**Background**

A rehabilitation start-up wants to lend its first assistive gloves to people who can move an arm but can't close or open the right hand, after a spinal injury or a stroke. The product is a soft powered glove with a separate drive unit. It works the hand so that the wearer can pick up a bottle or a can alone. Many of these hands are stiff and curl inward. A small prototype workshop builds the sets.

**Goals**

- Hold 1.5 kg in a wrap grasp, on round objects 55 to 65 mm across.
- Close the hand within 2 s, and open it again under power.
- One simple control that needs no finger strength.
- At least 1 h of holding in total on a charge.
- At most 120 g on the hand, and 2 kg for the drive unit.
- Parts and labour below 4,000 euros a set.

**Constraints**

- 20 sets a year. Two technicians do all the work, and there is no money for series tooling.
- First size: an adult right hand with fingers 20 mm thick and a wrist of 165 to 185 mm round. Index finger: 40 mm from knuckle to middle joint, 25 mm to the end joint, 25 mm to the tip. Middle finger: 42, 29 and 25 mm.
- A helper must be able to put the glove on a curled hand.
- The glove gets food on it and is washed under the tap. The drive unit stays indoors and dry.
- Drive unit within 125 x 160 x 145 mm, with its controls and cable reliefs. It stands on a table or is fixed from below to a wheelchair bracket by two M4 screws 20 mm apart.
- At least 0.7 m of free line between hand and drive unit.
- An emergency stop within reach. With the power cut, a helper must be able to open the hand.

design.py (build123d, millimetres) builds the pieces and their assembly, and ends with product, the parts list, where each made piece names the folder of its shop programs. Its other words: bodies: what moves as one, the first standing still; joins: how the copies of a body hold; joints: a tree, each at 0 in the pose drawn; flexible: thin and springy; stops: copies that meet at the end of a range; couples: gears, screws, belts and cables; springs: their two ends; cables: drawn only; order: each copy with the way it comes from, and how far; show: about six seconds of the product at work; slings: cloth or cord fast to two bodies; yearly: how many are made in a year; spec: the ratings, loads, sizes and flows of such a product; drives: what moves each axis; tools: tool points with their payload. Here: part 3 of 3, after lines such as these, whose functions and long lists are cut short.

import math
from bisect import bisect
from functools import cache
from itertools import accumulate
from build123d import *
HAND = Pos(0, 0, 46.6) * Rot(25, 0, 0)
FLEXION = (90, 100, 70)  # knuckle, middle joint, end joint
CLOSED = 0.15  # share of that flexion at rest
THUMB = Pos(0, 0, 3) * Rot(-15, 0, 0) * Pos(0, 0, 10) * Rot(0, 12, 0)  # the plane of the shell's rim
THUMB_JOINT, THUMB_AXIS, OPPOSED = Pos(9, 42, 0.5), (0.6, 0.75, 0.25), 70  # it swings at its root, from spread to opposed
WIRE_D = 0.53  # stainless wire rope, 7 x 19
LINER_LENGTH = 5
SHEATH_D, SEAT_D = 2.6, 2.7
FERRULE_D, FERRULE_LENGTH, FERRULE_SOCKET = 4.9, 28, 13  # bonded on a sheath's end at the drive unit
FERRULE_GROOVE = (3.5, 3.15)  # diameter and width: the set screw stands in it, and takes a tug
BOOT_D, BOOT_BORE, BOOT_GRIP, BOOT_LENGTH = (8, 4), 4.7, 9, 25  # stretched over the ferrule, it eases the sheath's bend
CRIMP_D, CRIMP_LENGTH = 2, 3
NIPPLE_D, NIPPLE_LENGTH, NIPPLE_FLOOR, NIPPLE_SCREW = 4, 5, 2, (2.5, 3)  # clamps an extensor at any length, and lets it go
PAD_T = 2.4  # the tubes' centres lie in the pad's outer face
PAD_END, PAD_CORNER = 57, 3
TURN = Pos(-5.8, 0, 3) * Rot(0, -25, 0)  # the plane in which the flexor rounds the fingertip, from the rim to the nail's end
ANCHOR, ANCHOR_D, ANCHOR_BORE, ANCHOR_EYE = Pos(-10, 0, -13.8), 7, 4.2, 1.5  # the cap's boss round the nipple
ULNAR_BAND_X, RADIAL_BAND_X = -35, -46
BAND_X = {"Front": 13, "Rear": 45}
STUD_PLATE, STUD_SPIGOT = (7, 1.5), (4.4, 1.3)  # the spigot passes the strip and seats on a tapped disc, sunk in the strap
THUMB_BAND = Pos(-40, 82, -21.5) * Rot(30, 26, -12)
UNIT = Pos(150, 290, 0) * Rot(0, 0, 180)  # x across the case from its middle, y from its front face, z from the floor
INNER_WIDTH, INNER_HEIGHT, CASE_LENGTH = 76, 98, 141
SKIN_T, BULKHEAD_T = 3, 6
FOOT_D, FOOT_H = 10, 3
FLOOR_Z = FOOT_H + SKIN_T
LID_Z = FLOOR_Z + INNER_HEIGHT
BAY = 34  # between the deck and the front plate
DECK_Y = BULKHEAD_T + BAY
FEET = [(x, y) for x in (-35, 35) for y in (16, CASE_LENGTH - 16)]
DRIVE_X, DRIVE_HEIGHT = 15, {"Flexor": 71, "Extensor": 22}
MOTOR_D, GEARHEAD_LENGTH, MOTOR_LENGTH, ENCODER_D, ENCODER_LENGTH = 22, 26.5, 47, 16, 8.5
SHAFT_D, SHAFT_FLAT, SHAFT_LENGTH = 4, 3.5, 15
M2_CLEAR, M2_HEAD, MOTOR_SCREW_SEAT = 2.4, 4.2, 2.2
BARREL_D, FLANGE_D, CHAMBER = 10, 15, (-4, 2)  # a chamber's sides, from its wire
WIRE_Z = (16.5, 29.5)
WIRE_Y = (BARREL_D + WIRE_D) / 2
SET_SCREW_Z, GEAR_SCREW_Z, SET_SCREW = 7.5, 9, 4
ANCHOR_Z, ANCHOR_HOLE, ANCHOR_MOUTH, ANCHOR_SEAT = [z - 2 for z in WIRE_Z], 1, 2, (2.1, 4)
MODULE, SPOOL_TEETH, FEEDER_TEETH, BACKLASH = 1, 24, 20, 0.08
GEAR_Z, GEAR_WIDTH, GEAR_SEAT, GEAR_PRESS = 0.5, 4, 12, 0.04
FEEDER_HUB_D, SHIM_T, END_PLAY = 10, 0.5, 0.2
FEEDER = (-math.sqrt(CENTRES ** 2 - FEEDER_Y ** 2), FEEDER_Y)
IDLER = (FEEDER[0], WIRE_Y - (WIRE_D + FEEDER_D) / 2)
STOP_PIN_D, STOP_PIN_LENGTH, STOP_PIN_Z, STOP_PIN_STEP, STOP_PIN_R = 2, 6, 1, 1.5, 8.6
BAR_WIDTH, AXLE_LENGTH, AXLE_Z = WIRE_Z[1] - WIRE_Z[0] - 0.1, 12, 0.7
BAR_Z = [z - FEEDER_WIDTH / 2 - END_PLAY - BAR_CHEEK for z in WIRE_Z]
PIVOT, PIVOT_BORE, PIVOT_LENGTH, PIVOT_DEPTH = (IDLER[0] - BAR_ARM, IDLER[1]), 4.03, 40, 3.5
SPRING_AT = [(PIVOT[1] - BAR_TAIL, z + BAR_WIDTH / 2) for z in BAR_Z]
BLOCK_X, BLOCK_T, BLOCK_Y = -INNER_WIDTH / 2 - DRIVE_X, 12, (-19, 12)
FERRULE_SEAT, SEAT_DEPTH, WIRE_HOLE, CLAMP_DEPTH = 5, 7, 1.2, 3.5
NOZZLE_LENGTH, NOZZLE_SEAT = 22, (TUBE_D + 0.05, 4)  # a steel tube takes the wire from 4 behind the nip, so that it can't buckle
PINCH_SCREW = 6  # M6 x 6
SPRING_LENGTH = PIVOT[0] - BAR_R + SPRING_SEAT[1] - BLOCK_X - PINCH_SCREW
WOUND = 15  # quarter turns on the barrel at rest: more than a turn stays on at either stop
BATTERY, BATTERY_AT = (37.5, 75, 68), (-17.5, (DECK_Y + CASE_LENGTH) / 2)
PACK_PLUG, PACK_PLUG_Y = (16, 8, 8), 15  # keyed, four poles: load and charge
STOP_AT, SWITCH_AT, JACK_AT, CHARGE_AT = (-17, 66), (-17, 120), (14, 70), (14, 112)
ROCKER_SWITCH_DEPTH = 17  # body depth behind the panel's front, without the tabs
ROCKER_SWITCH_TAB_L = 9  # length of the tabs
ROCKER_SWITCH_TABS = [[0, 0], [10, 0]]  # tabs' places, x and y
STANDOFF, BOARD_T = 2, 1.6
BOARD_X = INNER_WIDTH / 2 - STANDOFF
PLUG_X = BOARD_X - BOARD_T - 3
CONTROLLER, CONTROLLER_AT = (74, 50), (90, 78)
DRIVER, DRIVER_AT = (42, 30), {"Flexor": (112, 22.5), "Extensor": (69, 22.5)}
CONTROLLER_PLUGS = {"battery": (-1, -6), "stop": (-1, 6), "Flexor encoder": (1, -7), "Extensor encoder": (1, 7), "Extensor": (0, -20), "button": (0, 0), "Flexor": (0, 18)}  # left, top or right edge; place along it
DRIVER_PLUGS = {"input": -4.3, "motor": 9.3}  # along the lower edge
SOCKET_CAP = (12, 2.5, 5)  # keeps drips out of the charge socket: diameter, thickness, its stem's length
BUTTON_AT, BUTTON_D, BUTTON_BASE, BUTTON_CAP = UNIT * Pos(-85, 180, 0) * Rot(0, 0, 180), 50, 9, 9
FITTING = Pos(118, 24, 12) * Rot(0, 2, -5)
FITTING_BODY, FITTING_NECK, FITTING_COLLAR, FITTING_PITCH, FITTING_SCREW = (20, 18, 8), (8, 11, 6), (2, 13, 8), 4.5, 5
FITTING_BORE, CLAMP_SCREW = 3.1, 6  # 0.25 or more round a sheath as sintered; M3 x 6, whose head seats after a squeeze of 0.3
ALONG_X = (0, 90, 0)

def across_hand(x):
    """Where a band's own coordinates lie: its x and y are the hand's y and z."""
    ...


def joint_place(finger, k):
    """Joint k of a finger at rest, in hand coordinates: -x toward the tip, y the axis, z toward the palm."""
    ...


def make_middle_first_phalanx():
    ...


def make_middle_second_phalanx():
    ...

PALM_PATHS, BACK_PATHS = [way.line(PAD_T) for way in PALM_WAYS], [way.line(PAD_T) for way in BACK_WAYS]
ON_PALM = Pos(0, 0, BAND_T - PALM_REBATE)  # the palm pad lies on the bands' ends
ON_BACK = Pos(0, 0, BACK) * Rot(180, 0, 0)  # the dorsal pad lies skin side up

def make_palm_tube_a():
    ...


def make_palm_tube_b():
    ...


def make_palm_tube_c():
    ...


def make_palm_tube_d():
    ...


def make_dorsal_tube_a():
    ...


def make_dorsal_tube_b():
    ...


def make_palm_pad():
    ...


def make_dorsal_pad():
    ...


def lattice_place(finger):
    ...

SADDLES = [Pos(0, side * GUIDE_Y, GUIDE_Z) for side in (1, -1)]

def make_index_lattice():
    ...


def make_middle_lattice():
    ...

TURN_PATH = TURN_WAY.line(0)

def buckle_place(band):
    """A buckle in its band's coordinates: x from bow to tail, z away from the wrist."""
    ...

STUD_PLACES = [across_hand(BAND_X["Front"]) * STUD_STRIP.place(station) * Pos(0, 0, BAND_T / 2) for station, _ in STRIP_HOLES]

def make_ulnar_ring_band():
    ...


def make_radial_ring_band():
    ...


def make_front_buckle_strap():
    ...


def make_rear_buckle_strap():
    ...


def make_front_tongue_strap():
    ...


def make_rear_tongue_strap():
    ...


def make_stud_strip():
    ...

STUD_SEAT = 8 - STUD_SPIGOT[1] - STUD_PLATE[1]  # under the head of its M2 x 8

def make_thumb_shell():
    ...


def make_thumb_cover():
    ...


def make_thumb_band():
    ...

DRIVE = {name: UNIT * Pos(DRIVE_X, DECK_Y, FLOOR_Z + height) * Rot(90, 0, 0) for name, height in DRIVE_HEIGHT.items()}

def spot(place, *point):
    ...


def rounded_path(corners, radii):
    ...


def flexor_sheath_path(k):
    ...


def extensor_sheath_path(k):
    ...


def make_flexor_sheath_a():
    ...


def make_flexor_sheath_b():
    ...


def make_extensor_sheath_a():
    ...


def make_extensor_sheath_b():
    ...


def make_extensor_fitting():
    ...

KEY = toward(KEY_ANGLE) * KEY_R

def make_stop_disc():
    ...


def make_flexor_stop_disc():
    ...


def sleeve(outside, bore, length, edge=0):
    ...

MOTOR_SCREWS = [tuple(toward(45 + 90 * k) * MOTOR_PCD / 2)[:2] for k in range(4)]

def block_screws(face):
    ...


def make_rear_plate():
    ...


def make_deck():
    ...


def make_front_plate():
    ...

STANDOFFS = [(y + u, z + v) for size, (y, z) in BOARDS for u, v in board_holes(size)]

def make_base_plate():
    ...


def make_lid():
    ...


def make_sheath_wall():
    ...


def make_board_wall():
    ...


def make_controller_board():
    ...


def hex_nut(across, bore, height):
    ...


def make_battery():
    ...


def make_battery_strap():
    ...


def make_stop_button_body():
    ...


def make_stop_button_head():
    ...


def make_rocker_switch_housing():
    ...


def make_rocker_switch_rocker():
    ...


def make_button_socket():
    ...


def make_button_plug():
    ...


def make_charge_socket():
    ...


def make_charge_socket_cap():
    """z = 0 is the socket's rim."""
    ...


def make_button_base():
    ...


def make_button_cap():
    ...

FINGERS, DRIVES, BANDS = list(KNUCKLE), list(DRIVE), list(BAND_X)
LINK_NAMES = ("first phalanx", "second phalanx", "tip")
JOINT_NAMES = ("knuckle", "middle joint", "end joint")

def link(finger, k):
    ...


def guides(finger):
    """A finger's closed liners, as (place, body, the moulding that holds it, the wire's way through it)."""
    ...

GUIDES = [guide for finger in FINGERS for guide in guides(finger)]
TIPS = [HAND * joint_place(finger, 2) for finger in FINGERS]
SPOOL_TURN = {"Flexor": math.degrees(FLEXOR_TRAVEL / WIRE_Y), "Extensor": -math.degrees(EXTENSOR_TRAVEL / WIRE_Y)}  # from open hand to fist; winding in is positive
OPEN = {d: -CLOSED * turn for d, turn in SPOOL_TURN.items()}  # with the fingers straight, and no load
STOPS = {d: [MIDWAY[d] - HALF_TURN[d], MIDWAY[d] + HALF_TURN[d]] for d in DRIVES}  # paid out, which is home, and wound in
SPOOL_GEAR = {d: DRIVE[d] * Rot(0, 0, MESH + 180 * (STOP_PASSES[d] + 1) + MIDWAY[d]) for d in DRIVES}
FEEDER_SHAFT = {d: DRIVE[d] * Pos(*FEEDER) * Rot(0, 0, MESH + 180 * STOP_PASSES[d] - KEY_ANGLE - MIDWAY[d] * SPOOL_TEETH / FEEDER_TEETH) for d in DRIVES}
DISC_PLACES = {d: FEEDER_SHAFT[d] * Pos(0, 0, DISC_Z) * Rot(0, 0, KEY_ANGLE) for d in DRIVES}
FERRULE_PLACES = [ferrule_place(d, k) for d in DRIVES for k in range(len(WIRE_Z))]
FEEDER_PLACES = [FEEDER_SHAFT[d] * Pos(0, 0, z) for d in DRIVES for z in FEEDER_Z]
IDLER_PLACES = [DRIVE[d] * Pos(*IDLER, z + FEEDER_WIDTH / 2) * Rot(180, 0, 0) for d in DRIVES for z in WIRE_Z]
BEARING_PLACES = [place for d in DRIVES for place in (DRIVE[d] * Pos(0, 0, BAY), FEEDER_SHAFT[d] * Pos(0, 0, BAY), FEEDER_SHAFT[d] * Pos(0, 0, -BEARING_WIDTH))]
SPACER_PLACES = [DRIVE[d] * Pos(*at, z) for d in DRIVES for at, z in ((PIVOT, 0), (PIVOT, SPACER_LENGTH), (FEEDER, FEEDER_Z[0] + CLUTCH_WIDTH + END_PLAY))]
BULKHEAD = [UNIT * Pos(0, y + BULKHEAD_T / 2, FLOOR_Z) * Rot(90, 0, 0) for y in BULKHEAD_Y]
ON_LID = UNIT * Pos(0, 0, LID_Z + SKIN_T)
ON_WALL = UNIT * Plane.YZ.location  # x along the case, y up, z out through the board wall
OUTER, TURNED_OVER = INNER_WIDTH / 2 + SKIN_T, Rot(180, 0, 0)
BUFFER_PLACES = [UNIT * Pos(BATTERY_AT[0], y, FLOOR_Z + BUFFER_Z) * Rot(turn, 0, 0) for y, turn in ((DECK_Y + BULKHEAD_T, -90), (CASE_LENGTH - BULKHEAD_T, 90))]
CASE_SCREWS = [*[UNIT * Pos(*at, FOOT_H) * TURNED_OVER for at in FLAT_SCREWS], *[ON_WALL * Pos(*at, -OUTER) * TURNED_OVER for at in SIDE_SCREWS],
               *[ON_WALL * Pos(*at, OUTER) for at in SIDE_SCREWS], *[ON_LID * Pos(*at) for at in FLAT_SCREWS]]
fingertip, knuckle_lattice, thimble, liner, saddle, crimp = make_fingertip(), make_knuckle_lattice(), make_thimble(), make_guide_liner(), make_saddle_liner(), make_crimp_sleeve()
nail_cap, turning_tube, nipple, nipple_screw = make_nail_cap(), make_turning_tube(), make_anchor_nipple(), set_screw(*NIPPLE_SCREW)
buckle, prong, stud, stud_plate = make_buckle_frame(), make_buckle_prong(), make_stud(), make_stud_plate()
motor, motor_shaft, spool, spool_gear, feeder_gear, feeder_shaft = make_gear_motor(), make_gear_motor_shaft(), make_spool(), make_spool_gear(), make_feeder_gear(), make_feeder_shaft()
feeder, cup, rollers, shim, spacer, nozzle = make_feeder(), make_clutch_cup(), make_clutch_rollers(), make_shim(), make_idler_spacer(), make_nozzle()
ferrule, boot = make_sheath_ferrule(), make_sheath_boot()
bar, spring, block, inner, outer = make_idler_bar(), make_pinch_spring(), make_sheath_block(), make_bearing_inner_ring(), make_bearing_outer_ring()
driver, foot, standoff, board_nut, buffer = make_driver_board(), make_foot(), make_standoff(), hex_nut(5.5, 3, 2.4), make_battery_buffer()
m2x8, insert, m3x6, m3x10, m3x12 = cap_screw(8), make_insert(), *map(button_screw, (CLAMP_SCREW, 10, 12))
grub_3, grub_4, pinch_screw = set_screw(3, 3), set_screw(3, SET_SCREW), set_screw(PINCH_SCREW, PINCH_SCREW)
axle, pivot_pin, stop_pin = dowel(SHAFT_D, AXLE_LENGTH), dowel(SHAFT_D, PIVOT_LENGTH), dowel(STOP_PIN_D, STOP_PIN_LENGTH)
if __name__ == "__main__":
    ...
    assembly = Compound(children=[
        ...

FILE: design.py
        HAND * joint_place("Middle", 0) * make_middle_first_phalanx(),  # Middle first phalanx-1
        HAND * joint_place("Middle", 1) * make_middle_second_phalanx(),  # Middle second phalanx-1
        *[tip * fingertip for tip in TIPS],  # Fingertip
        HAND * ON_PALM * make_palm_pad(),  # Palm pad-1
        HAND * ON_PALM * make_palm_tube_a(),  # Palm tube A-1
        HAND * ON_PALM * make_palm_tube_b(),  # Palm tube B-1
        HAND * ON_PALM * make_palm_tube_c(),  # Palm tube C-1
        HAND * ON_PALM * make_palm_tube_d(),  # Palm tube D-1
        HAND * ON_BACK * make_dorsal_pad(),  # Dorsal pad-1
        HAND * ON_BACK * make_dorsal_tube_a(),  # Dorsal tube A-1
        HAND * ON_BACK * make_dorsal_tube_b(),  # Dorsal tube B-1
        *[HAND * lattice_place(f) * knuckle_lattice for f in FINGERS],  # Knuckle lattice
        HAND * lattice_place("Index") * make_index_lattice(),  # Index lattice-1
        HAND * lattice_place("Middle") * make_middle_lattice(),  # Middle lattice-1
        *[tip * thimble for tip in TIPS],  # Thimble
        *[tip * nail_cap for tip in TIPS],  # Nail cap
        *[tip * TURN * turning_tube for tip in TIPS],  # Turning tube
        *[tip * ANCHOR * TURNED_OVER * nipple for tip in TIPS],  # Anchor nipple
        *[tip * ANCHOR * TURNED_OVER * Pos(0, 0, WIRE_D / 2 + NIPPLE_SCREW[1]) * nipple_screw for tip in TIPS],  # Anchor screw
        *[place * liner for place, *_ in GUIDES],  # Guide liner
        *[HAND * lattice_place(f) * place * saddle for f in FINGERS for place in SADDLES],  # Saddle liner
        *[DRIVE[d] * Pos(BARREL_D / 2 - ANCHOR_SEAT[1], 0, z) * Rot(*ALONG_X) * crimp for d in DRIVES for z in ANCHOR_Z],  # Crimp sleeve
        HAND * across_hand(ULNAR_BAND_X) * make_ulnar_ring_band(),  # Ulnar ring band-1
        HAND * across_hand(RADIAL_BAND_X) * make_radial_ring_band(),  # Radial ring band-1
        HAND * across_hand(BAND_X["Front"]) * make_front_buckle_strap(),  # Front buckle strap-1
        HAND * across_hand(BAND_X["Rear"]) * make_rear_buckle_strap(),  # Rear buckle strap-1
        HAND * across_hand(BAND_X["Front"]) * make_front_tongue_strap(),  # Front tongue strap-1
        HAND * across_hand(BAND_X["Rear"]) * make_rear_tongue_strap(),  # Rear tongue strap-1
        *[HAND * across_hand(BAND_X[b]) * buckle_place(b) * buckle for b in BANDS],  # Buckle frame
        *[HAND * across_hand(BAND_X[b]) * buckle_place(b) * prong for b in BANDS],  # Buckle prong
        HAND * across_hand(BAND_X["Front"]) * make_stud_strip(),  # Stud strip-1
        *[HAND * place * stud for place in STUD_PLACES],  # Stud
        *[HAND * place * Pos(0, 0, -STUD_SPIGOT[1] - STUD_PLATE[1]) * stud_plate for place in STUD_PLACES],  # Stud plate
        *[HAND * place * Pos(0, 0, STUD_SEAT) * m2x8 for place in STUD_PLACES],  # Stud screw
        HAND * THUMB * make_thumb_shell(),  # Thumb shell-1
        HAND * THUMB * make_thumb_cover(),  # Thumb cover-1
        HAND * THUMB * THUMB_BAND * make_thumb_band(),  # Thumb band-1
        make_flexor_sheath_a(),  # Flexor sheath A-1
        make_flexor_sheath_b(),  # Flexor sheath B-1
        make_extensor_sheath_a(),  # Extensor sheath A-1
        make_extensor_sheath_b(),  # Extensor sheath B-1
        *[place * ferrule for place in FERRULE_PLACES],  # Sheath ferrule
        *[place * Pos(0, 0, FERRULE_LENGTH) * boot for place in FERRULE_PLACES],  # Sheath boot
        FITTING * make_extensor_fitting(),  # Extensor fitting-1
        *[FITTING * Pos(FITTING_SCREW, s * FITTING_BODY[1] / 2, 0) * Rot(-90 * s, 0, 0) * insert for s in (1, -1)],  # Fitting insert
        *[FITTING * Pos(FITTING_SCREW, s * (FITTING_PITCH / 2 + SHEATH_D / 2 + CLAMP_SCREW), 0) * Rot(-90 * s, 0, 0) * m3x6 for s in (1, -1)],  # Fitting screw
        BULKHEAD[0] * make_front_plate(),  # Front plate-1
        BULKHEAD[1] * make_deck(),  # Deck-1
        BULKHEAD[2] * make_rear_plate(),  # Rear plate-1
        UNIT * Pos(0, 0, FOOT_H) * make_base_plate(),  # Base plate-1
        UNIT * Pos(0, 0, LID_Z) * make_lid(),  # Lid-1
        ON_WALL * Pos(0, 0, -OUTER) * make_sheath_wall(),  # Sheath wall-1
        ON_WALL * Pos(0, 0, OUTER - SKIN_T) * make_board_wall(),  # Board wall-1
        *[place * m3x12 for place in CASE_SCREWS],  # Case screw
        *[UNIT * Pos(*at, FOOT_H) * foot for at in FEET],  # Foot
        *[DRIVE[d] * Pos(0, 0, -BULKHEAD_T) * motor for d in DRIVES],  # Gear motor
        *[DRIVE[d] * Pos(0, 0, -BULKHEAD_T) * motor_shaft for d in DRIVES],  # Gear motor shaft
        *[DRIVE[d] * Pos(*at, -MOTOR_SCREW_SEAT) * m2x8 for d in DRIVES for at in MOTOR_SCREWS],  # Motor screw
        *[DRIVE[d] * spool for d in DRIVES],  # Spool
        *[SPOOL_GEAR[d] * Pos(0, 0, GEAR_Z) * spool_gear for d in DRIVES],  # Spool gear
        *[SPOOL_GEAR[d] * Pos(STOP_PIN_R, 0, STOP_PIN_Z) * stop_pin for d in DRIVES],  # Stop pin
        *[DRIVE[d] * Pos(SHAFT_FLAT - SHAFT_D / 2 + SET_SCREW, 0, SET_SCREW_Z) * Rot(*ALONG_X) * grub_4 for d in DRIVES],  # Spool set screw
        *[FEEDER_SHAFT[d] * feeder_shaft for d in DRIVES],  # Feeder shaft
        *[FEEDER_SHAFT[d] * feeder_gear for d in DRIVES],  # Feeder gear
        *[FEEDER_SHAFT[d] * Pos(SHAFT_FLAT - SHAFT_D / 2 + 3, 0, GEAR_SCREW_Z) * Rot(*ALONG_X) * grub_3 for d in DRIVES],  # Gear set screw
        DISC_PLACES["Flexor"] * make_flexor_stop_disc(),  # Flexor stop disc-1
        DISC_PLACES["Extensor"] * make_stop_disc(),  # Stop disc-1
        *[FEEDER_SHAFT[d] * Pos(KEY.X, KEY.Y, STOP_PIN_Z) * stop_pin for d in DRIVES],  # Disc key
        *[place * feeder for place in FEEDER_PLACES],  # Feeder
        *[place * feeder for place in IDLER_PLACES],  # Idler
        *[place * cup for place in FEEDER_PLACES + IDLER_PLACES],  # Clutch cup
        *[place * rollers for place in FEEDER_PLACES + IDLER_PLACES],  # Clutch rollers
        *[place * Pos(0, 0, -SHIM_T) * shim for place in FEEDER_PLACES],  # Shim
        *[place * inner for place in BEARING_PLACES],  # Bearing inner ring
        *[place * outer for place in BEARING_PLACES],  # Bearing outer ring
        *[DRIVE[d] * Pos(*PIVOT, z) * bar for d in DRIVES for z in BAR_Z],  # Idler bar
        *[DRIVE[d] * Pos(*PIVOT, -PIVOT_DEPTH) * pivot_pin for d in DRIVES],  # Pivot pin
        *[DRIVE[d] * Pos(*IDLER, z + AXLE_Z) * axle for d in DRIVES for z in BAR_Z],  # Idler axle
        *[place * spacer for place in SPACER_PLACES],  # Idler spacer
        *[DRIVE[d] * Pos(BLOCK_X, 0, 0) * block for d in DRIVES],  # Sheath block
        *[DRIVE[d] * Pos(*at, -BULKHEAD_T) * TURNED_OVER * m3x12 for d in DRIVES for at in block_screws("deck")],  # Block screw
        *[DRIVE[d] * Pos(*at, BAY + BULKHEAD_T) * m3x12 for d in DRIVES for at in block_screws("front")],  # Block screw
        *[DRIVE[d] * Pos(BLOCK_X + BLOCK_T - NOZZLE_SEAT[1], WIRE_Y, z) * Rot(*ALONG_X) * nozzle for d in DRIVES for z in WIRE_Z],  # Nozzle

        *[DRIVE[d] * Pos(BLOCK_X + CLAMP_DEPTH, WIRE_Y + FERRULE_GROOVE[0] / 2 + SET_SCREW, z) * Rot(-90, 0, 0) * grub_4 for d in DRIVES for z in WIRE_Z],  # Sheath set screw
        *[DRIVE[d] * Pos(BLOCK_X + PINCH_SCREW, *at) * Rot(*ALONG_X) * spring for d in DRIVES for at in SPRING_AT],  # Pinch spring
        *[DRIVE[d] * Pos(BLOCK_X, *at) * Rot(0, -90, 0) * pinch_screw for d in DRIVES for at in SPRING_AT],  # Pinch screw
        UNIT * Pos(*BATTERY_AT, FLOOR_Z) * make_battery(),  # Battery-1
        UNIT * Pos(*BATTERY_AT, FLOOR_Z) * make_battery_strap(),  # Battery strap-1
        *[place * buffer for place in BUFFER_PLACES],  # Battery buffer
        ON_WALL * Pos(*CONTROLLER_AT, BOARD_X) * TURNED_OVER * make_controller_board(),  # Controller board-1
        *[ON_WALL * Pos(*DRIVER_AT[d], BOARD_X) * TURNED_OVER * driver for d in DRIVES],  # Driver board
        *[ON_WALL * Pos(*at, BOARD_X) * standoff for at in STANDOFFS],  # Standoff
        *[ON_WALL * Pos(*at, OUTER) * m3x10 for at in STANDOFFS],  # Board screw
        *[ON_WALL * Pos(*at, BOARD_X - BOARD_T) * TURNED_OVER * board_nut for at in STANDOFFS],  # Board nut
        ON_LID * Pos(*STOP_AT) * make_stop_button_body(),  # Stop button body-1
        ON_LID * Pos(*STOP_AT) * make_stop_button_head(),  # Stop button head-1
        ON_LID * Pos(*STOP_AT, -SKIN_T - 4) * sleeve(20, 16, 4),  # Stop button nut-1
        ON_LID * Pos(*SWITCH_AT) * make_rocker_switch_housing(),  # Main switch-1
        ON_LID * Pos(*SWITCH_AT) * make_rocker_switch_rocker(),  # Switch rocker-1
        ON_LID * Pos(*JACK_AT) * make_button_socket(),  # Button socket-1
        ON_LID * Pos(*JACK_AT) * hex_nut(8, 6, 1.8),  # Button socket nut-1
        ON_LID * Pos(*CHARGE_AT) * make_charge_socket(),  # Charge socket-1
        ON_LID * Pos(*CHARGE_AT, -SKIN_T - 2.5) * hex_nut(11, 8, 2.5),  # Charge socket nut-1
        ON_LID * Pos(*CHARGE_AT, 2) * make_charge_socket_cap(),  # Charge socket cap-1
        ON_LID * Pos(*JACK_AT, 3) * make_button_plug(),  # Button plug-1
        BUTTON_AT * make_button_base(),  # Grasp button base-1
        BUTTON_AT * Pos(0, 0, BUTTON_BASE) * make_button_cap(),  # Grasp button cap-1
    ])


# ================================================================ wires
def point(on, place, way=(1, 0, 0)):
    return [on, list(place.position), list((place * Pos(*way)).position - place.position)]


def backward(points):
    return [[on, at, [-v for v in way]] for on, at, way in points[::-1]]


def along(path, place=Location(), on="frame", parts=1):
    """Points on a tube's centre line, at each change of curvature and so many parts between."""
    marks = [0, *accumulate(edge.length / path.length / parts for edge in path.order_edges() for _ in range(parts))]
    return [point(on, place * Pos(path @ min(u, 1)), path % min(u, 1)) for u in marks]


def wound(drive, k):
    """From the sheath's seat between feeder and idler, round the barrel, to the crimp."""
    at, climb, spool = DRIVE[drive], (ANCHOR_Z[k] - WIRE_Z[k]) / WOUND, f"{drive.lower()} spool"
    turns = [point("frame", at * Rot(0, 0, -90 * n) * Pos(0, WIRE_Y, WIRE_Z[k] + n * climb)) for n in range(WOUND)]
    inside = [point(spool, at * Pos(x, 0, ANCHOR_Z[k])) for x in (1.5 - BARREL_D / 2, BARREL_D / 2 - ANCHOR_SEAT[1] + CRIMP_LENGTH)]
    return [point("frame", at * Pos(FEEDER[0], WIRE_Y, WIRE_Z[k])), *turns, point(spool, at * Rot(0, 0, 20) * Pos(-WIRE_Y, 0, ANCHOR_Z[k]), (0, 1, 0)), *inside]


def through_guides(finger, way):
    """From the hand toward the thimble."""
    return [point(on, place * Pos(x, 0, 0), (-1, 0, 0)) for place, on, _, side in guides(finger) if side == way for x in (LINER_LENGTH / 2, -LINER_LENGTH / 2)]


def round_finger(finger):
    """Up the thumb side, through the thimble's tube, and down the far side."""
    tube = along(TURN_PATH, HAND * joint_place(finger, 2) * TURN, link(finger, 2), 4)
    return through_guides(finger, "thumb side") + tube + backward(through_guides(finger, "far side"))


def to_anchor(finger):
    return [point(link(finger, 2), HAND * joint_place(finger, 2) * ANCHOR * Pos(x, 0, 0), (-1, 0, 0)) for x in (ANCHOR_D / 2, -ANCHOR_D / 2 - 1)]


LOOP = [point("frame", HAND * ON_PALM * Pos(PAD_END + x, y, PAD_T + z), way) for x, y, z, way in ((4, 0, 0.4, (1, -0.9, 0)), (7, -1.6, 0.3, (1, 0, 0)), (9, 0.2, 0, (0, 1, 0)), (7, 2, -0.3, (-1, 0, 0)), (4, 0, -0.4, (-1, -0.9, 0)))]
OVER_PALM = [[point("frame", HAND * Pos(x, y, z), way)] for x, y, z, way in ((-66, 45.5, -1.5, (-1, 0.2, -0.8)), (-66, 21.6, -1.2, (-1, 0, -0.7)), (-66, 17, -1.2, (-1, 0.1, -0.7)), (-66, -5, -1.2, (-1, -0.1, -0.7)))]
STRANDS = [backward(along(path, HAND * ON_PALM)) + over for path, over in zip(PALM_PATHS, OVER_PALM)]  # from the wrist to the fingers
FLEXOR_WIRE = (backward(along(flexor_sheath_path(0)) + wound("Flexor", 0)) + STRANDS[0][1:] + round_finger("Index") + backward(STRANDS[1]) + LOOP
               + STRANDS[2] + round_finger("Middle") + backward(STRANDS[3][1:]) + along(flexor_sheath_path(1)) + wound("Flexor", 1))
EXTENSOR_WIRES = [backward(along(BACK_PATHS[k], HAND * ON_BACK)[:-1] + along(extensor_sheath_path(k)) + wound("Extensor", k)) + through_guides(finger, "back") + to_anchor(finger)
                  for k, finger in enumerate(FINGERS)]


def lead(d, colour, *corners):
    """An electric lead through corners in the case's coordinates."""
    return {"d": d, "finish": f"{colour} rubber", "through": along(rounded_path(corners, 3.1 * d), UNIT)}


RIGHT, LEFT, REAR, FRONT, RISE, FALL = (1, 0, 0), (-1, 0, 0), (0, 1, 0), (0, -1, 0), (0, 0, 1), (0, 0, -1)
PANEL_Z, PACK_TOP, PACK_Y = LID_Z + SKIN_T, FLOOR_Z + BATTERY[2], BATTERY_AT[1] + PACK_PLUG_Y
MOTOR_END, TERMINAL = DECK_Y + BULKHEAD_T + GEARHEAD_LENGTH + MOTOR_LENGTH, 9.5
TAB_X, TAB_Z = [SWITCH_AT[0] + x for x, _ in ROCKER_SWITCH_TABS], PANEL_Z - ROCKER_SWITCH_DEPTH - ROCKER_SWITCH_TAB_L + 3
BY_DECK, BY_REAR, POLE = DECK_Y + BULKHEAD_T + 2, CASE_LENGTH - BULKHEAD_T - 1.8, 1.25  # where the leads cross the case; half a plug's pitch


def controller_plug(name, aside=0):
    edge, at = CONTROLLER_PLUGS[name]
    u, v = (edge * CONTROLLER[0] / 2, at + aside) if edge else (at + aside, CONTROLLER[1] / 2)
    return (PLUG_X, CONTROLLER_AT[0] + u, CONTROLLER_AT[1] - v)


def driver_plug(drive, name, aside=0):
    return (PLUG_X, DRIVER_AT[drive][0] + DRIVER_PLUGS[name] + aside, DRIVER_AT[drive][1] + DRIVER[1] / 2)


def across(name, side, y, z, pole=POLE):
    """Across the case by a bulkhead, at height z, and into a plug on the controller's end. On its left edge, side 1 is pole 1."""
    x, end_y, end_z = controller_plug(name, side * pole)
    return [(x + 0.8 * side, y, z), (x + 0.8 * side, y, end_z), (x + 0.8 * side, end_y, end_z)]


def motor_leads(drive):
    """Each with a loop between the motors; the encoder's lead has its loop behind them."""
    z, y, leads = FLOOR_Z + DRIVE_HEIGHT[drive], MOTOR_END + 3, []
    level, turn, encoder = {"Flexor": (50, 95, (-20, 98)), "Extensor": (46.5, 52, (-2, 55))}[drive]
    for side, colour in ((1, "red"), (-1, "black")):
        end, terminal, height = driver_plug(drive, "motor", POLE * side), z + TERMINAL * side, level + 0.8 * side
        x = 5 - math.copysign(0.8, z - level) * side
        leads.append(lead(1.3, colour, (DRIVE_X, y, terminal), (x, y, terminal), (x, y, height), (x, turn, height), (21, turn, height), (21, end[1], height), (*end[:2], height), end))
    return leads + [lead(1.6, "grey", (DRIVE_X, MOTOR_END + ENCODER_LENGTH, z), (DRIVE_X, BY_REAR, z), (encoder[0], BY_REAR, z), (encoder[0], BY_REAR, encoder[1]),
                         *across(f"{drive} encoder", 0, BY_REAR, encoder[1]))]


def driver_lead(drive):
    """Six wires side by side, without a twist: both plugs have their poles in the same order along the case."""
    start, end = controller_plug(drive), driver_plug(drive, "input")
    return {"d": 1.3, "finish": "grey rubber", "through": [point("frame", UNIT * Pos(*at), FALL) for at in (start, end)]}


# Rails: the 28.8 V pack (33.6 V full; 5 A, own protection) feeds the controller through the main switch and its 3 A fuse; red goes to pole 1 of the battery plug.
#   Motor rail: from the fuse through the stop button's closed contact to both drivers (6 A peak each, set to 1.3 A for the flexor and 2.4 A for the extensor); only one motor pulls at a time.
#   With that contact open, a diode on the controller returns what a slowing motor generates to the pack. The stop plug has three poles, the middle one empty.
#   If the main switch is opened in a move, the controller sees the pack's level leave 24 to 35 V, holds its duty, and lets the motor run down unbraked.
#   The controller keeps each motor at 24 V mean or less. With the stop button down the gearheads turn back freely, and the hand can be opened.
#   5 V, 0.5 A from a step-down converter: both encoders. 3.3 V, 0.25 A from a regulator: signal controller and grasp button.
# Flexor and extensor motor: each on its own driver board (red and black leads); each encoder by a grey flat lead to the controller's counter inputs.
#   Each driver sends its motor's current back. At switch-on both spools pay out at 0.4 A and no more than 40 rpm to their slack stops, and the counts start there.
#   No wire pulls on that way, so the hand can't stall it; the glove is put on and taken off there too.
#   The spools set the wires' lengths: at the fitting, the open and the closed count of each are taught with the grasp button, and stored.
#   The extensor's open count is taught under load, with the stiff hand straight. A move ends at its count or at its current limit.
#   A grasp is closed and held at 1.3 A or less, the extensor is allowed 2.4 A for 2 s, and the controller sums the current's heat and eases off before the motor reaches 60 C.
# Grasp button: jack socket to a pulled-up input. There are no brakes, fans or sensors on the glove.
# Charge socket: to the pack's protected charge poles, for a plug-in charger of 33.6 V and 1 A, which isn't drawn.
# Every lead to the boards has 50 or more to spare, so that they are plugged with their wall held beside the case.
LEADS = [
    lead(1.5, "red", (TAB_X[0], PACK_Y + 4, PACK_TOP + 4), (TAB_X[0], PACK_Y + 8, PACK_TOP + 4), (TAB_X[0], SWITCH_AT[1] - 3, TAB_Z)),
    lead(1.5, "red", (TAB_X[1], SWITCH_AT[1] + 3, TAB_Z), (TAB_X[1], 130, TAB_Z), (-34, 130, TAB_Z), (-34, BY_DECK, 97), *across("battery", 1, BY_DECK, 97)),
    lead(1.5, "black", (-23, PACK_Y + 4, PACK_TOP + 4), (-23, 125, PACK_TOP + 4), (-33, 125, PACK_TOP + 4), (-31, BY_DECK, 95), *across("battery", -1, BY_DECK, 95)),
    *[lead(1.5, "yellow", (STOP_AT[0] + 4 * s, STOP_AT[1], PANEL_Z - 20), (STOP_AT[0] + 4 * s, STOP_AT[1], 79), (STOP_AT[0] + 4 * s, 93 - s, 79), (-2 - s, 93 - s, 79), (-2 - s, BY_DECK, 79),
           (-2 - s, BY_DECK, 60 + s), *across("stop", -s, BY_DECK, 60 + s, 2 * POLE)) for s in (-1, 1)],
    *[lead(1.3, colour, (-13, PACK_Y + 2 * s, PACK_TOP + PACK_PLUG[2]), (-13, PACK_Y + 2 * s, 88.5), (CHARGE_AT[0], CHARGE_AT[1] + 2 * s - 1, 88.5), (CHARGE_AT[0], CHARGE_AT[1] + 2 * s - 1, PANEL_Z - 13))
      for s, colour in ((-1, "red"), (1, "black"))],
    *[lead(1, "blue", (JACK_AT[0], JACK_AT[1] + 4 * s, PANEL_Z - 15), (2.6, JACK_AT[1] + 4 * s, PANEL_Z - 15), (2.6, JACK_AT[1] + 4 * s, 58 + s), (2.6, 110, 58 + s), (24, 110, 58 + s),
           (24, CONTROLLER_AT[0] + s, 58 + s), (24, CONTROLLER_AT[0] + s, 46), (PLUG_X, CONTROLLER_AT[0] + s, 46), controller_plug("button", s)) for s in (-1, 1)],
    *map(driver_lead, DRIVES),
    *[wire for d in DRIVES for wire in motor_leads(d)],
    lead(2.5, "black", (JACK_AT[0], JACK_AT[1] + 16, PANEL_Z + 9), (JACK_AT[0], 97, PANEL_Z + 9), (-52, 97, PANEL_Z + 5), (-62, 110, 4.5), (-85, 128, 4.5),
         tuple(spot(UNIT.inverse() * BUTTON_AT, 0, BUTTON_D / 2, 4.5))),
]


# ================================================================ product
def copies(piece, *numbers):
    return [f"{piece}-{n}" for n in numbers]


def nth(piece, drive, each, *which):
    """Copies of one drive, which has so many of that piece."""
    return copies(piece, *[DRIVES.index(drive) * each + k for k in which or range(1, each + 1)])


def made(material, finish, *names, **more):
    return {name: {"folder": name.lower().replace(" ", "_"), "material": material, "finish": finish, **more} for name in names}


def bought(what, *names, **more):
    return {name: {"bought": what, **more} for name in names}


def thread(d, pitch, start, end, male=False):
    return {"male": male, "d": d, "pitch": pitch, "from": list(start), "to": list(end)}


def hinge(name, on, moves, place, axis, **more):
    return {"name": name, "type": "hinge", "on": on, "moves": moves, "at": point(on, place)[1], "axis": point(on, place, axis)[2], **more}


def put(names, place=None, way=None, travel=20, **more):
    step = {"put": [names] if isinstance(names, str) else names, **more}
    return {**step, "from": point("frame", place, way)[2], "travel": travel} if way else step


def moulded_over(name, parts):
    return {"group": name, "steps": [put(parts), put(name, in_place="poured")]}


def inserts(host):
    """What is moulded into a lattice or a thimble."""
    found = [f"Guide liner-{n}" for n, guide in enumerate(GUIDES, 1) if guide[2] == host]
    for n, finger in enumerate(FINGERS, 1):
        found += {f"{finger} lattice-1": copies("Saddle liner", 2 * n - 1, 2 * n), f"Thimble-{n}": [f"Nail cap-{n}", f"Turning tube-{n}"]}.get(host, [])
    return found


PALM_TUBES, BACK_TUBES = [f"Palm tube {c}-1" for c in "ABCD"], [f"Dorsal tube {c}-1" for c in "AB"]
HAND_PARTS = ["Hand form", "Thumb", *[f"{f} {name}" for f in FINGERS for name in LINK_NAMES[:2]], "Fingertip"]
SILICONE = "frosted clear"  # Shore A 40

# "glue" on the glove is silicone adhesive.
bodies, joins, joints, couples, springs, stops = {"frame": ["Hand form-1"]}, [], [], [], [], []
bodies["thumb"] = ["Thumb-1", "Thumb shell-1", "Thumb cover-1", "Thumb band-1"]
joints.append(hinge("thumb", "frame", "thumb", HAND * THUMB_JOINT, THUMB_AXIS, range=[0, OPPOSED], holds_by=["Thumb-1", "Hand form-1"]))
for n, finger in enumerate(FINGERS, 1):
    own = ([f"{finger} first phalanx-1", f"Knuckle lattice-{n}"], [f"{finger} second phalanx-1", f"{finger} lattice-1", *copies("Saddle liner", 2 * n - 1, 2 * n)],
           [f"{name}-{n}" for name in ("Fingertip", "Thimble", "Nail cap", "Turning tube", "Anchor nipple", "Anchor screw")])
    for k, (name, flexion) in enumerate(zip(JOINT_NAMES, FLEXION)):
        joint = f"{finger.lower()} {name}"
        bodies[link(finger, k)] = own[k] + [f"Guide liner-{m}" for m, guide in enumerate(GUIDES, 1) if guide[1] == link(finger, k)]
        joints.append(hinge(joint, link(finger, k - 1) if k else "frame", link(finger, k), HAND * joint_place(finger, k), (0, 1, 0), range=[-CLOSED * flexion, (1 - CLOSED) * flexion]))
        couples.append({"follows": joint, "drive": "flexor spool", "ratio": flexion / SPOOL_TURN["Flexor"], "cable": True})
    joints[-1]["flexes"] = f"Thimble-{n}"  # its tongue bends over the end joint
    joins += [[f"Knuckle lattice-{n}", "Dorsal pad-1", "glue"], [f"{finger} lattice-1", f"Knuckle lattice-{n}", "glue"], [f"Thimble-{n}", f"{finger} lattice-1", "glue"],
              [f"{finger} lattice-1", f"{finger} second phalanx-1", "clamp"], [f"Thimble-{n}", f"Fingertip-{n}", "clamp"]]
    joins += [[host, part, "overmould"] for host in (f"Knuckle lattice-{n}", f"{finger} lattice-1", f"Thimble-{n}") for part in inserts(host)]
joins += [["Palm pad-1", tube, "overmould"] for tube in PALM_TUBES] + [["Dorsal pad-1", tube, "overmould"] for tube in BACK_TUBES]
BAND_PIECES = ["Ulnar ring band", "Radial ring band", *[f"{b} {kind} strap" for b in BANDS for kind in ("buckle", "tongue")]]
joins += [[f"{band}-1", "Palm pad-1", "glue"] for band in BAND_PIECES] + [["Stud strip-1", "Front buckle strap-1", "glue"], ["Thumb band-1", "Thumb cover-1", "glue"]]
joins += [[f"{band}-1", "Dorsal pad-1", "glue"] for band in ("Ulnar ring band", "Front buckle strap", "Rear buckle strap")]
joins += [pair for n, b in enumerate(BANDS, 1) for pair in ([f"{b} buckle strap-1", f"Buckle frame-{n}", "tie"], [f"Buckle prong-{n}", f"Buckle frame-{n}", "linked"])]
joins += [[f"{drive} sheath {c}-1", pad, "glue"] for drive, pad in (("Flexor", "Palm pad-1"), ("Extensor", "Dorsal pad-1")) for c in "AB"]
for n, sheath in enumerate([f"{drive} sheath {c}-1" for drive in DRIVES for c in "AB"], 1):  # epoxy in the ferrules
    joins += [[sheath, f"Sheath ferrule-{n}", "glue"], [f"Sheath boot-{n}", f"Sheath ferrule-{n}", "press"]]
joins += [[insert, "Extensor fitting-1", "press"] for insert in copies("Fitting insert", 1, 2)]  # melted in
joins += [[foot, "Base plate-1", "glue"] for foot in copies("Foot", 1, 2, 3, 4)]
joins += [["Battery buffer-1", "Deck-1", "glue"], ["Battery buffer-2", "Rear plate-1", "glue"], ["Main switch-1", "Lid-1", "snap"]]
joins += [["Battery strap-1", "Battery-1", "tie"], ["Button plug-1", "Button socket-1", "press"]]  # the strap closes by hook and loop, sprung contacts hold the plug
bodies["charge socket cap"] = ["Charge socket cap-1"]
joints.append({**hinge("charge socket cap", "frame", "charge socket cap", ON_LID * Pos(*CHARGE_AT), RISE), "type": "slide", "range": [0, 2 * SOCKET_CAP[2]], "loose": True})

order = [put("Deck-1")]
for drive in DRIVES:
    at, d, disc = DRIVE[drive], drive.lower(), {"Flexor": "Flexor stop disc-1", "Extensor": "Stop disc-1"}[drive]
    one = lambda piece, each=1, k=1: nth(piece, drive, each, k)[0]
    rings = lambda k: [one("Bearing inner ring", 3, k), one("Bearing outer ring", 3, k)]
    bodies[f"{d} spool"] = [one("Spool"), one("Gear motor shaft"), one("Spool gear"), one("Stop pin"), one("Spool set screw"), rings(1)[0], *nth("Crimp sleeve", drive, 2)]
    bodies[f"{d} feeder shaft"] = [one("Feeder shaft"), one("Feeder gear"), one("Gear set screw"), disc, one("Disc key"), rings(2)[0], rings(3)[0],
                                   *nth("Shim", drive, 2), one("Idler spacer", 3, 3), *nth("Clutch rollers", drive, 2)]
    # The flexor's range is the one taught for this hand; the extensor uses its reserve on every stiff one.
    joints += [hinge(f"{d} spool", "frame", f"{d} spool", at, FALL, range=[OPEN[drive], OPEN[drive] + SPOOL_TURN[drive]] if drive == "Flexor" else STOPS[drive]),
               hinge(f"{d} feeder shaft", "frame", f"{d} feeder shaft", FEEDER_SHAFT[drive], FALL)]
    couples.append({"follows": f"{d} feeder shaft", "drive": f"{d} spool", "ratio": -SPOOL_TEETH / FEEDER_TEETH, "between": [one("Feeder gear"), one("Spool gear")]})
    stops += [{"joint": f"{d} spool", "at": end, "between": [one("Stop pin"), disc]} for end in STOPS[drive]]
    joins += [[one("Spool gear"), one("Spool"), "press"], [rings(1)[0], one("Spool"), "press"], [rings(2)[0], one("Feeder shaft"), "press"], [rings(3)[1], "Deck-1", "press"],
              [one("Pivot pin"), "Deck-1", "press"], [one("Stop pin"), one("Spool gear"), "press"], [one("Disc key"), one("Feeder gear"), "press"], [disc, one("Feeder gear"), "glue"]]
    # Paying out, the feeder's clutch drives it and the idler runs free. Winding in, the feeder runs free and the idler's clutch locks it, so that it drags on the wire.
    for k, (z, spring_at) in enumerate(zip(WIRE_Z, SPRING_AT), 1):
        lever, bar, spring = f"{d} idler bar {k}", one("Idler bar", 2, k), one("Pinch spring", 2, k)
        bodies[lever] = [bar, one("Idler axle", 2, k), one("Clutch rollers", 2, 4 + k)]
        joints.append(hinge(lever, "frame", lever, at * Pos(*PIVOT, spring_at[1]), RISE, range=[-8, 2.1], holds_by=[spring, bar]))
        springs.append({"copy": spring, "from": point("frame", at * Pos(BLOCK_X + PINCH_SCREW, *spring_at))[:2], "to": point(lever, at * Pos(BLOCK_X + PINCH_SCREW + SPRING_LENGTH, *spring_at))[:2]})
        joins += [[one("Idler axle", 2, k), bar, "press"], [one("Nozzle", 2, k), one("Sheath block"), "glue"]]
        for roller, on, centre, m, way in (("Feeder", f"{d} feeder shaft", FEEDER, k, FALL), ("Idler", lever, IDLER, 4 + k, RISE)):
            name = f"{d} {roller.lower()} {k}"
            bodies[name] = [one(roller, 2, k), one("Clutch cup", 2, m)]
            joints.append(hinge(name, on, name, at * Pos(*centre, z), FALL))
            joins.append([*bodies[name], "press"])
            order.append({"group": name, "steps": [put(one(roller, 2, k)), put([one("Clutch cup", 2, m), one("Clutch rollers", 2, m)], at, way, 10)]})
        order.append({"group": lever, "steps": [put(bar), put(one("Idler axle", 2, k), at, RISE, 8), put(f"@{d} idler {k}", at, RISE, 10)]})
    order += [{"group": f"{d} spool gear", "steps": [put(one("Spool gear")), put(one("Stop pin"), at, RISE, 6)]},
              {"group": f"{d} spool", "steps": [put(one("Spool")), put(f"@{d} spool gear", at, FALL, 8), put(rings(1), at, RISE, 6)]},
              {"group": f"{d} feeder gear", "steps": [put(one("Feeder gear")), put(one("Disc key"), at, RISE, 12), put(disc, at, RISE, 8)]},
              {"group": f"{d} feeder shaft", "steps": [put(one("Feeder shaft")), put(rings(2), at, RISE, 6),
                                                       *[put(name, at, FALL, 40) for name in (f"@{d} feeder 2", one("Shim", 2, 2), one("Idler spacer", 3, 3), f"@{d} feeder 1", one("Shim", 2, 1), f"@{d} feeder gear")],
                                                       put(one("Gear set screw"), FEEDER_SHAFT[drive], RIGHT, 6)]},
              put(rings(3), at, RISE, 6), put(one("Pivot pin"), at, RISE, 8),
              put([one("Gear motor"), one("Gear motor shaft")], at, FALL), put(nth("Motor screw", drive, 4), at, RISE, 10),
              put(f"@{d} spool", at, RISE, 40), put(one("Spool set screw"), at, RIGHT, 8), put(f"@{d} feeder shaft", at, RISE, 45),
              *[put(name, at, RISE, 40) for name in (*nth("Idler spacer", drive, 3, 1, 2), f"@{d} idler bar 1", f"@{d} idler bar 2")]]
couples.append({"follows": "extensor spool", "drive": "index end joint", "ratio": SPOOL_TURN["Extensor"] / FLEXION[2], "cable": True})  # its own motor pays out as the fingers close, and opens them

order += [put([f"{name}-1" for name in HAND_PARTS] + ["Fingertip-2"], HAND, LEFT, 40),
          moulded_over("Dorsal pad-1", BACK_TUBES), put("@Dorsal pad-1", HAND, FALL), moulded_over("Palm pad-1", PALM_TUBES), put("@Palm pad-1", HAND, RISE, 6)]
for n, finger in enumerate(FINGERS, 1):
    tip, back = TIPS[n - 1], HAND * lattice_place(finger)
    order += [{"group": f"Thimble-{n}", "steps": [put(f"Nail cap-{n}"), put(f"Turning tube-{n}", tip * TURN, LEFT, 10), put(f"Thimble-{n}", in_place="poured")]}, put(f"@Thimble-{n}", tip, LEFT, 30)]
    for name in (f"Knuckle lattice-{n}", f"{finger} lattice-1"):
        order += [moulded_over(name, inserts(name)), put(f"@{name}", back, FALL, 30)]
    order += [put(f"{name}-{n}", tip, FALL, 6) for name in ("Anchor nipple", "Anchor screw")]
order += [put(f"{name}-1", in_place="wound") for name in BAND_PIECES[:2]]
for n, band in enumerate(BANDS, 1):
    order += [{"group": f"buckle {n}", "steps": [put(f"Buckle frame-{n}"), put(f"Buckle prong-{n}", in_place="opened")]}, put(f"@buckle {n}", HAND, REAR)]
    if band == "Front":
        order += [put(f"Stud plate-{k}", HAND * place, RISE, 6) for k, place in enumerate(STUD_PLACES, 1)]
    order += [put(f"{band} {kind} strap-1", in_place="threaded") for kind in ("buckle", "tongue")]
order.append(put("Stud strip-1", in_place="wound"))
order += [put(f"{name}-{k}", HAND * place, RISE, 12) for k, place in enumerate(STUD_PLACES, 1) for name in ("Stud", "Stud screw")]
order += [put("Thumb shell-1", HAND * THUMB, RISE), put("Thumb cover-1", in_place="opened"), put("Thumb band-1", HAND * THUMB * THUMB_BAND, REAR, 10),
          put("Extensor fitting-1", FITTING, RISE), put("Fitting insert-1", FITTING, REAR, 6), put("Fitting insert-2", FITTING, FRONT, 6)]
# The lower block is finished first, while a straight driver reaches its set screws from above.
for drive in sorted(DRIVES, key=DRIVE_HEIGHT.get):
    at, block = DRIVE[drive], f"{drive.lower()} block"
    order += [{"group": block, "steps": [put(nth("Sheath block", drive, 1)), put(nth("Nozzle", drive, 2), at, RIGHT, 6)]}, put(f"@{block}", at, LEFT, 35), put(nth("Block screw", drive, 2), at, FALL, 14),
              put(nth("Pinch spring", drive, 2), at, LEFT), put(nth("Pinch screw", drive, 2), at, LEFT, 8),
              put(nth("Sheath ferrule", drive, 2), at, LEFT, 10), put(nth("Sheath set screw", drive, 2), at, REAR, 8), put(nth("Sheath boot", drive, 2), at, LEFT, 12),
              *[put(f"{drive} sheath {c}-1", in_place="threaded") for c in "AB"]]
# Each wire gets one sleeve on the bench, and is threaded from its spool outward. The flexor's other end is drawn through the spool, crimped outside and drawn back.
# Both are fixed with the fingers straight and the spool its reserve short of the stop: the flexor by that crimp, the extensors in their nipples.
order += [put(nth("Crimp sleeve", drive, 2), DRIVE[drive], RIGHT, 8) for drive in DRIVES]


def case_screws(first, count=6):
    return copies("Case screw", *range(first, first + count))


order += [put("Fitting screw-1", FITTING, REAR, 6), put("Fitting screw-2", FITTING, FRONT, 6),
          put("Front plate-1", UNIT, FRONT, 8), put(copies("Block screw", 5, 6), UNIT, FRONT, 14), put("Base plate-1", UNIT, FALL, 8), put(case_screws(1, 4), UNIT, FALL, 12),
          put("Rear plate-1", UNIT, REAR), put(case_screws(5, 2), UNIT, FALL, 12), put(copies("Foot", 1, 2, 3, 4), UNIT, FALL, 5),
          put("Battery buffer-1", UNIT, REAR), put("Battery buffer-2", UNIT, FRONT), put("Battery-1", UNIT, LEFT, 45), put("Battery strap-1", in_place="threaded"),
          {"group": "lid", "steps": [put("Lid-1"), put(["Stop button body-1", "Stop button head-1"], UNIT, RISE, 25), put("Stop button nut-1", UNIT, FALL),
                                     put(["Main switch-1", "Switch rocker-1"], UNIT, RISE, 30), put("Button socket-1", UNIT, FALL),
                                     put("Button socket nut-1", UNIT, RISE), put("Charge socket-1", UNIT, RISE), put("Charge socket nut-1", UNIT, FALL)]},
          put("@lid", UNIT, RISE, 35), put(case_screws(19), UNIT, RISE, 12),
          {"group": "boards", "steps": [put("Board wall-1"), put(copies("Board screw", *range(1, 13)), UNIT, RIGHT, 12), put(copies("Standoff", *range(1, 13)), UNIT, LEFT),
                                        put(["Controller board-1", "Driver board-1", "Driver board-2"], UNIT, LEFT), put(copies("Board nut", *range(1, 13)), UNIT, LEFT, 8)]},
          put("@boards", UNIT, RIGHT), put(case_screws(13), UNIT, RIGHT, 12), put("Sheath wall-1", UNIT, REAR, 150), put(case_screws(7), UNIT, LEFT, 12),
          put("Charge socket cap-1", UNIT, RISE, 8), put("Button plug-1", UNIT, RISE), put(["Grasp button base-1", "Grasp button cap-1"], UNIT, RISE)]

TUBE_LENGTHS = {**{name[:-2]: round(path.length) for name, path in zip(PALM_TUBES + BACK_TUBES, PALM_PATHS + BACK_PATHS)},
                "Turning tube": round(TURN_PATH.length), "Guide liner": LINER_LENGTH, "Saddle liner": f"{LINER_LENGTH} and split"}
MOTOR = "DC gear motor 22 mm, 24 V 20 W, planetary gearbox 16:1, 0.39 N m, encoder 512 counts"
SWITCH = "rectangular rocker switch 31 x 25, cut-out 28.5 x 22, 1-pole, 16 A"
STOP = "emergency stop button 16 mm, short body, twist release, 1 NC, 3 A 250 V"
STAINLESS = {"material": "stainless steel 304", "finish": "stainless steel"}  # A2 screws on the glove, which is washed
product = {
    "name": "Soft tendon-driven assistive glove with drive unit",
    "yearly": 20,
    "pieces": {
        **made("silicone", SILICONE, "Palm pad", "Dorsal pad", "Knuckle lattice", "Index lattice", "Middle lattice", "Thimble", *BAND_PIECES, "Thumb band", "Stud strip"),
        **made("silicone", "clear", "Thumb cover"),
        **made("PETG", "#e4dfc4 plastic", "Thumb shell"),
        **made("stainless steel 304", "polished stainless steel", "Buckle frame", "Buckle prong", "Stud plate"),
        **made("PA12", "white plastic", "Stud", "Nail cap", "Extensor fitting"),
        **made("PC", "clear", "Front plate", "Rear plate"),
        **made("PC", "clear", "Base plate", "Lid", "Sheath wall", "Board wall"),
        **made("aluminium 6061-T6", "aluminium", "Deck", "Sheath block", "Idler bar", "Spool"),
        **made("aluminium 6061-T6", "dark grey anodised aluminium", "Feeder", "Idler", folder="feeder"),
        **made("brass C360", "brass", "Spool gear", "Idler spacer", "Sheath ferrule"),
        **made("stainless steel 303", "stainless steel", "Feeder gear"),
        **made("stainless steel 304", "stainless steel", "Nozzle"),
        **made("bearing steel 100Cr6", "steel", "Feeder shaft"),
        **made("spring steel", "steel", "Pinch spring", "Stop disc", "Flexor stop disc"),
        **made("FR4", "green", "Controller board", "Driver board"),
        **bought("jointed silicone hand form, adult right", *HAND_PARTS, material="silicone", finish="#d6a48e plastic", prop=True),
        **{name: {"bought": f"PTFE tube 1 x 2, etched outside, cut to {length}", "material": "PTFE", "finish": "white plastic", "flexible": True} for name, length in TUBE_LENGTHS.items()},
        **{f"{drive} sheath {c}": {"bought": f"Bowden sheath 2.6 mm, stainless coil with PTFE liner, cut to {path(k).length:.0f}", "material": "stainless steel 304", "finish": "dark grey steel", "flexible": True}
           for drive, path in zip(DRIVES, (flexor_sheath_path, extensor_sheath_path)) for k, c in enumerate("AB")},
        **bought(f"tapered bend relief boot for 2.6 mm cable, {BOOT_LENGTH} long", "Sheath boot", material="rubber", finish="black rubber"),
        **bought("crimp stop sleeve 2 x 3 for 0.5 mm wire rope", "Crimp sleeve", material="copper", finish="tinned"),
        **bought("screw nipple 4 x 5, M2.5, for wire rope to 0.8 mm", "Anchor nipple", material="brass", finish="nickel",
                 threads=[thread(NIPPLE_SCREW[0], 0.45, (0, 0, NIPPLE_LENGTH - NIPPLE_FLOOR), (0, 0, -WIRE_D / 2))]),
        **bought(MOTOR, "Gear motor", material="steel", finish="dark grey steel", grams=160, threads=[thread(2, 0.4, (*at, 0), (*at, -5)) for at in MOTOR_SCREWS]),
        **bought(MOTOR, "Gear motor shaft", material="steel", finish="steel"),
        **bought("BEARING 684", "Bearing inner ring", "Bearing outer ring"),
        **bought("one-way drawn cup roller clutch with plain bearings HFL0408, 4 x 8 x 8", "Clutch cup", "Clutch rollers", material="steel", finish="steel"),
        **bought("shim ring 4 x 8 x 0.5, steel, DIN 988", "Shim", material="steel", finish="steel"),
        **bought(f"ISO2338 4x{PIVOT_LENGTH}", "Pivot pin"),
        **bought(f"hardened dowel pin 4 h6 x {AXLE_LENGTH}, steel", "Idler axle", material="hardened steel, 60 HRC", finish="ground steel"),
        **bought(f"hardened dowel pin 2 m6 x {STOP_PIN_LENGTH}, steel, ISO 8734", "Stop pin", "Disc key", material="hardened steel, 60 HRC", finish="ground steel"),
        **bought("ISO4762 M2x8", "Motor screw"), **bought("ISO4762 M2x8", "Stud screw", **STAINLESS), **bought("INSERT M3x4", "Fitting insert"),
        **bought(f"ISO7380 M3x{CLAMP_SCREW}", "Fitting screw", **STAINLESS), **bought("ISO7380 M3x10", "Board screw"), **bought("ISO4032 M3", "Board nut"),
        **bought("ISO7380 M3x12", "Case screw", "Block screw"),
        # All set screws and the studs' screws are put in with medium thread lock.
        **bought("ISO4026 M2.5x3", "Anchor screw", **STAINLESS), **bought("ISO4026 M3x3", "Gear set screw"), **bought("ISO4026 M3x4", "Spool set screw", "Sheath set screw"), **bought("ISO4026 M6x6", "Pinch screw"),
        **bought("round spacer M3 x 2, bore 3.2, outside 6, nylon", "Standoff", material="pa6", finish="natural white nylon"),
        **bought("FOOT 10x3", "Foot"),
        **bought("lithium-ion battery pack 8S 18650, 28.8 V 2.2 Ah, with protection and thermistor", "Battery", material="steel and plastic", finish="#23386b plastic", grams=400),
        **bought("self-adhesive foam pad 20 x 40 x 10", "Battery buffer", material="foam", finish="black foam"),
        **bought("hook-and-loop strap 20 x 260", "Battery strap", material="fabric", finish="black fabric"),
        **bought(STOP, "Stop button body", material="PA6", finish="yellow plastic", threads=[thread(16, 1, (0, 0, -10), (0, 0, 0), True)]),
        **bought(STOP, "Stop button head", material="PA6", finish="red plastic"),
        **bought("panel ring nut M16 x 1", "Stop button nut", material="PA6", finish="black plastic", threads=[thread(16, 1, (0, 0, 0), (0, 0, 4))]),
        **bought(SWITCH, "Main switch", material="pa66", finish="black plastic", grams=9.4),
        **bought(SWITCH, "Switch rocker", material="pa66", finish="black plastic", grams=3.1),
        **bought("jack socket 3.5 mm, mono, panel, long M6 neck", "Button socket", material="PA6", finish="black plastic", threads=[thread(6, 0.5, (0, 0, -SKIN_T), (0, 0, 3), True)]),
        **bought("panel nut M6 x 0.5", "Button socket nut", material="brass", finish="nickel", threads=[thread(6, 0.5, (0, 0, 0), (0, 0, 1.8))]),
        **bought("JACK 5.5x2.1", "Charge socket"),
        **bought("push-in dust cap for a 5.5 x 2.1 socket", "Charge socket cap", material="rubber", finish="black rubber"),
        **bought("panel nut M8 x 1", "Charge socket nut", material="brass", finish="nickel", threads=[thread(8, 1, (0, 0, 0), (0, 0, 2.5))]),
        **bought("angled jack plug 3.5 mm, mono", "Button plug", material="PVC", finish="black plastic"),
        **bought("large push button 50 mm on a lead, momentary", "Grasp button base", material="ABS", finish="black plastic"),
        **bought("large push button 50 mm on a lead, momentary", "Grasp button cap", material="ABS", finish="#3a6ea5 plastic"),
    },
    "bodies": bodies,
    "joins": joins,
    "joints": joints,
    "couples": couples,
    "springs": springs,
    "stops": stops,
    "slings": [sling for n, f in enumerate(FINGERS, 1) for sling in ([f"Knuckle lattice-{n}", "frame", link(f, 0)], [f"{f} lattice-1", link(f, 0), link(f, 1)])],
    # 30 mN m x 16 x 0.81 = 0.39 N m at 1.3 A: 37 N in each of a spool's two wires, 66 N at the extensor's peak.
    "drives": [{"joint": f"{d.lower()} spool", "by": nth("Gear motor", d, 1) + nth("Gear motor shaft", d, 1), "rated": 0.39, "peak": 0.39 if d == "Flexor" else 0.7, "speed": 3000} for d in DRIVES],
    "tools": [{"on": f"Thimble-{n}", "at": point("frame", HAND * joint_place(f, 2) * Pos(-18, 0, 11))[1], "payload_kg": 0.75} for n, f in enumerate(FINGERS, 1)],  # 1.5 kg in a wrap grasp
    "cables": [*[{"d": WIRE_D, "finish": "dark grey steel", "through": wire} for wire in (FLEXOR_WIRE, *EXTENSOR_WIRES)], *LEADS],
    "order": order,
    "show": [{"move": {"thumb": thumb, "flexor spool": share * SPOOL_TURN["Flexor"]}, "seconds": seconds}
             for thumb, share, seconds in ((60, -CLOSED, 1.2), (60, 0.5, 2), (60, 0.5, 0.6), (60, -CLOSED, 1.4), (0, 0, 0.8))],
    "spec": {"grams": 1741, "volts": 28.8, "watts": 40},  # drive unit 1,637, worn part 104
}
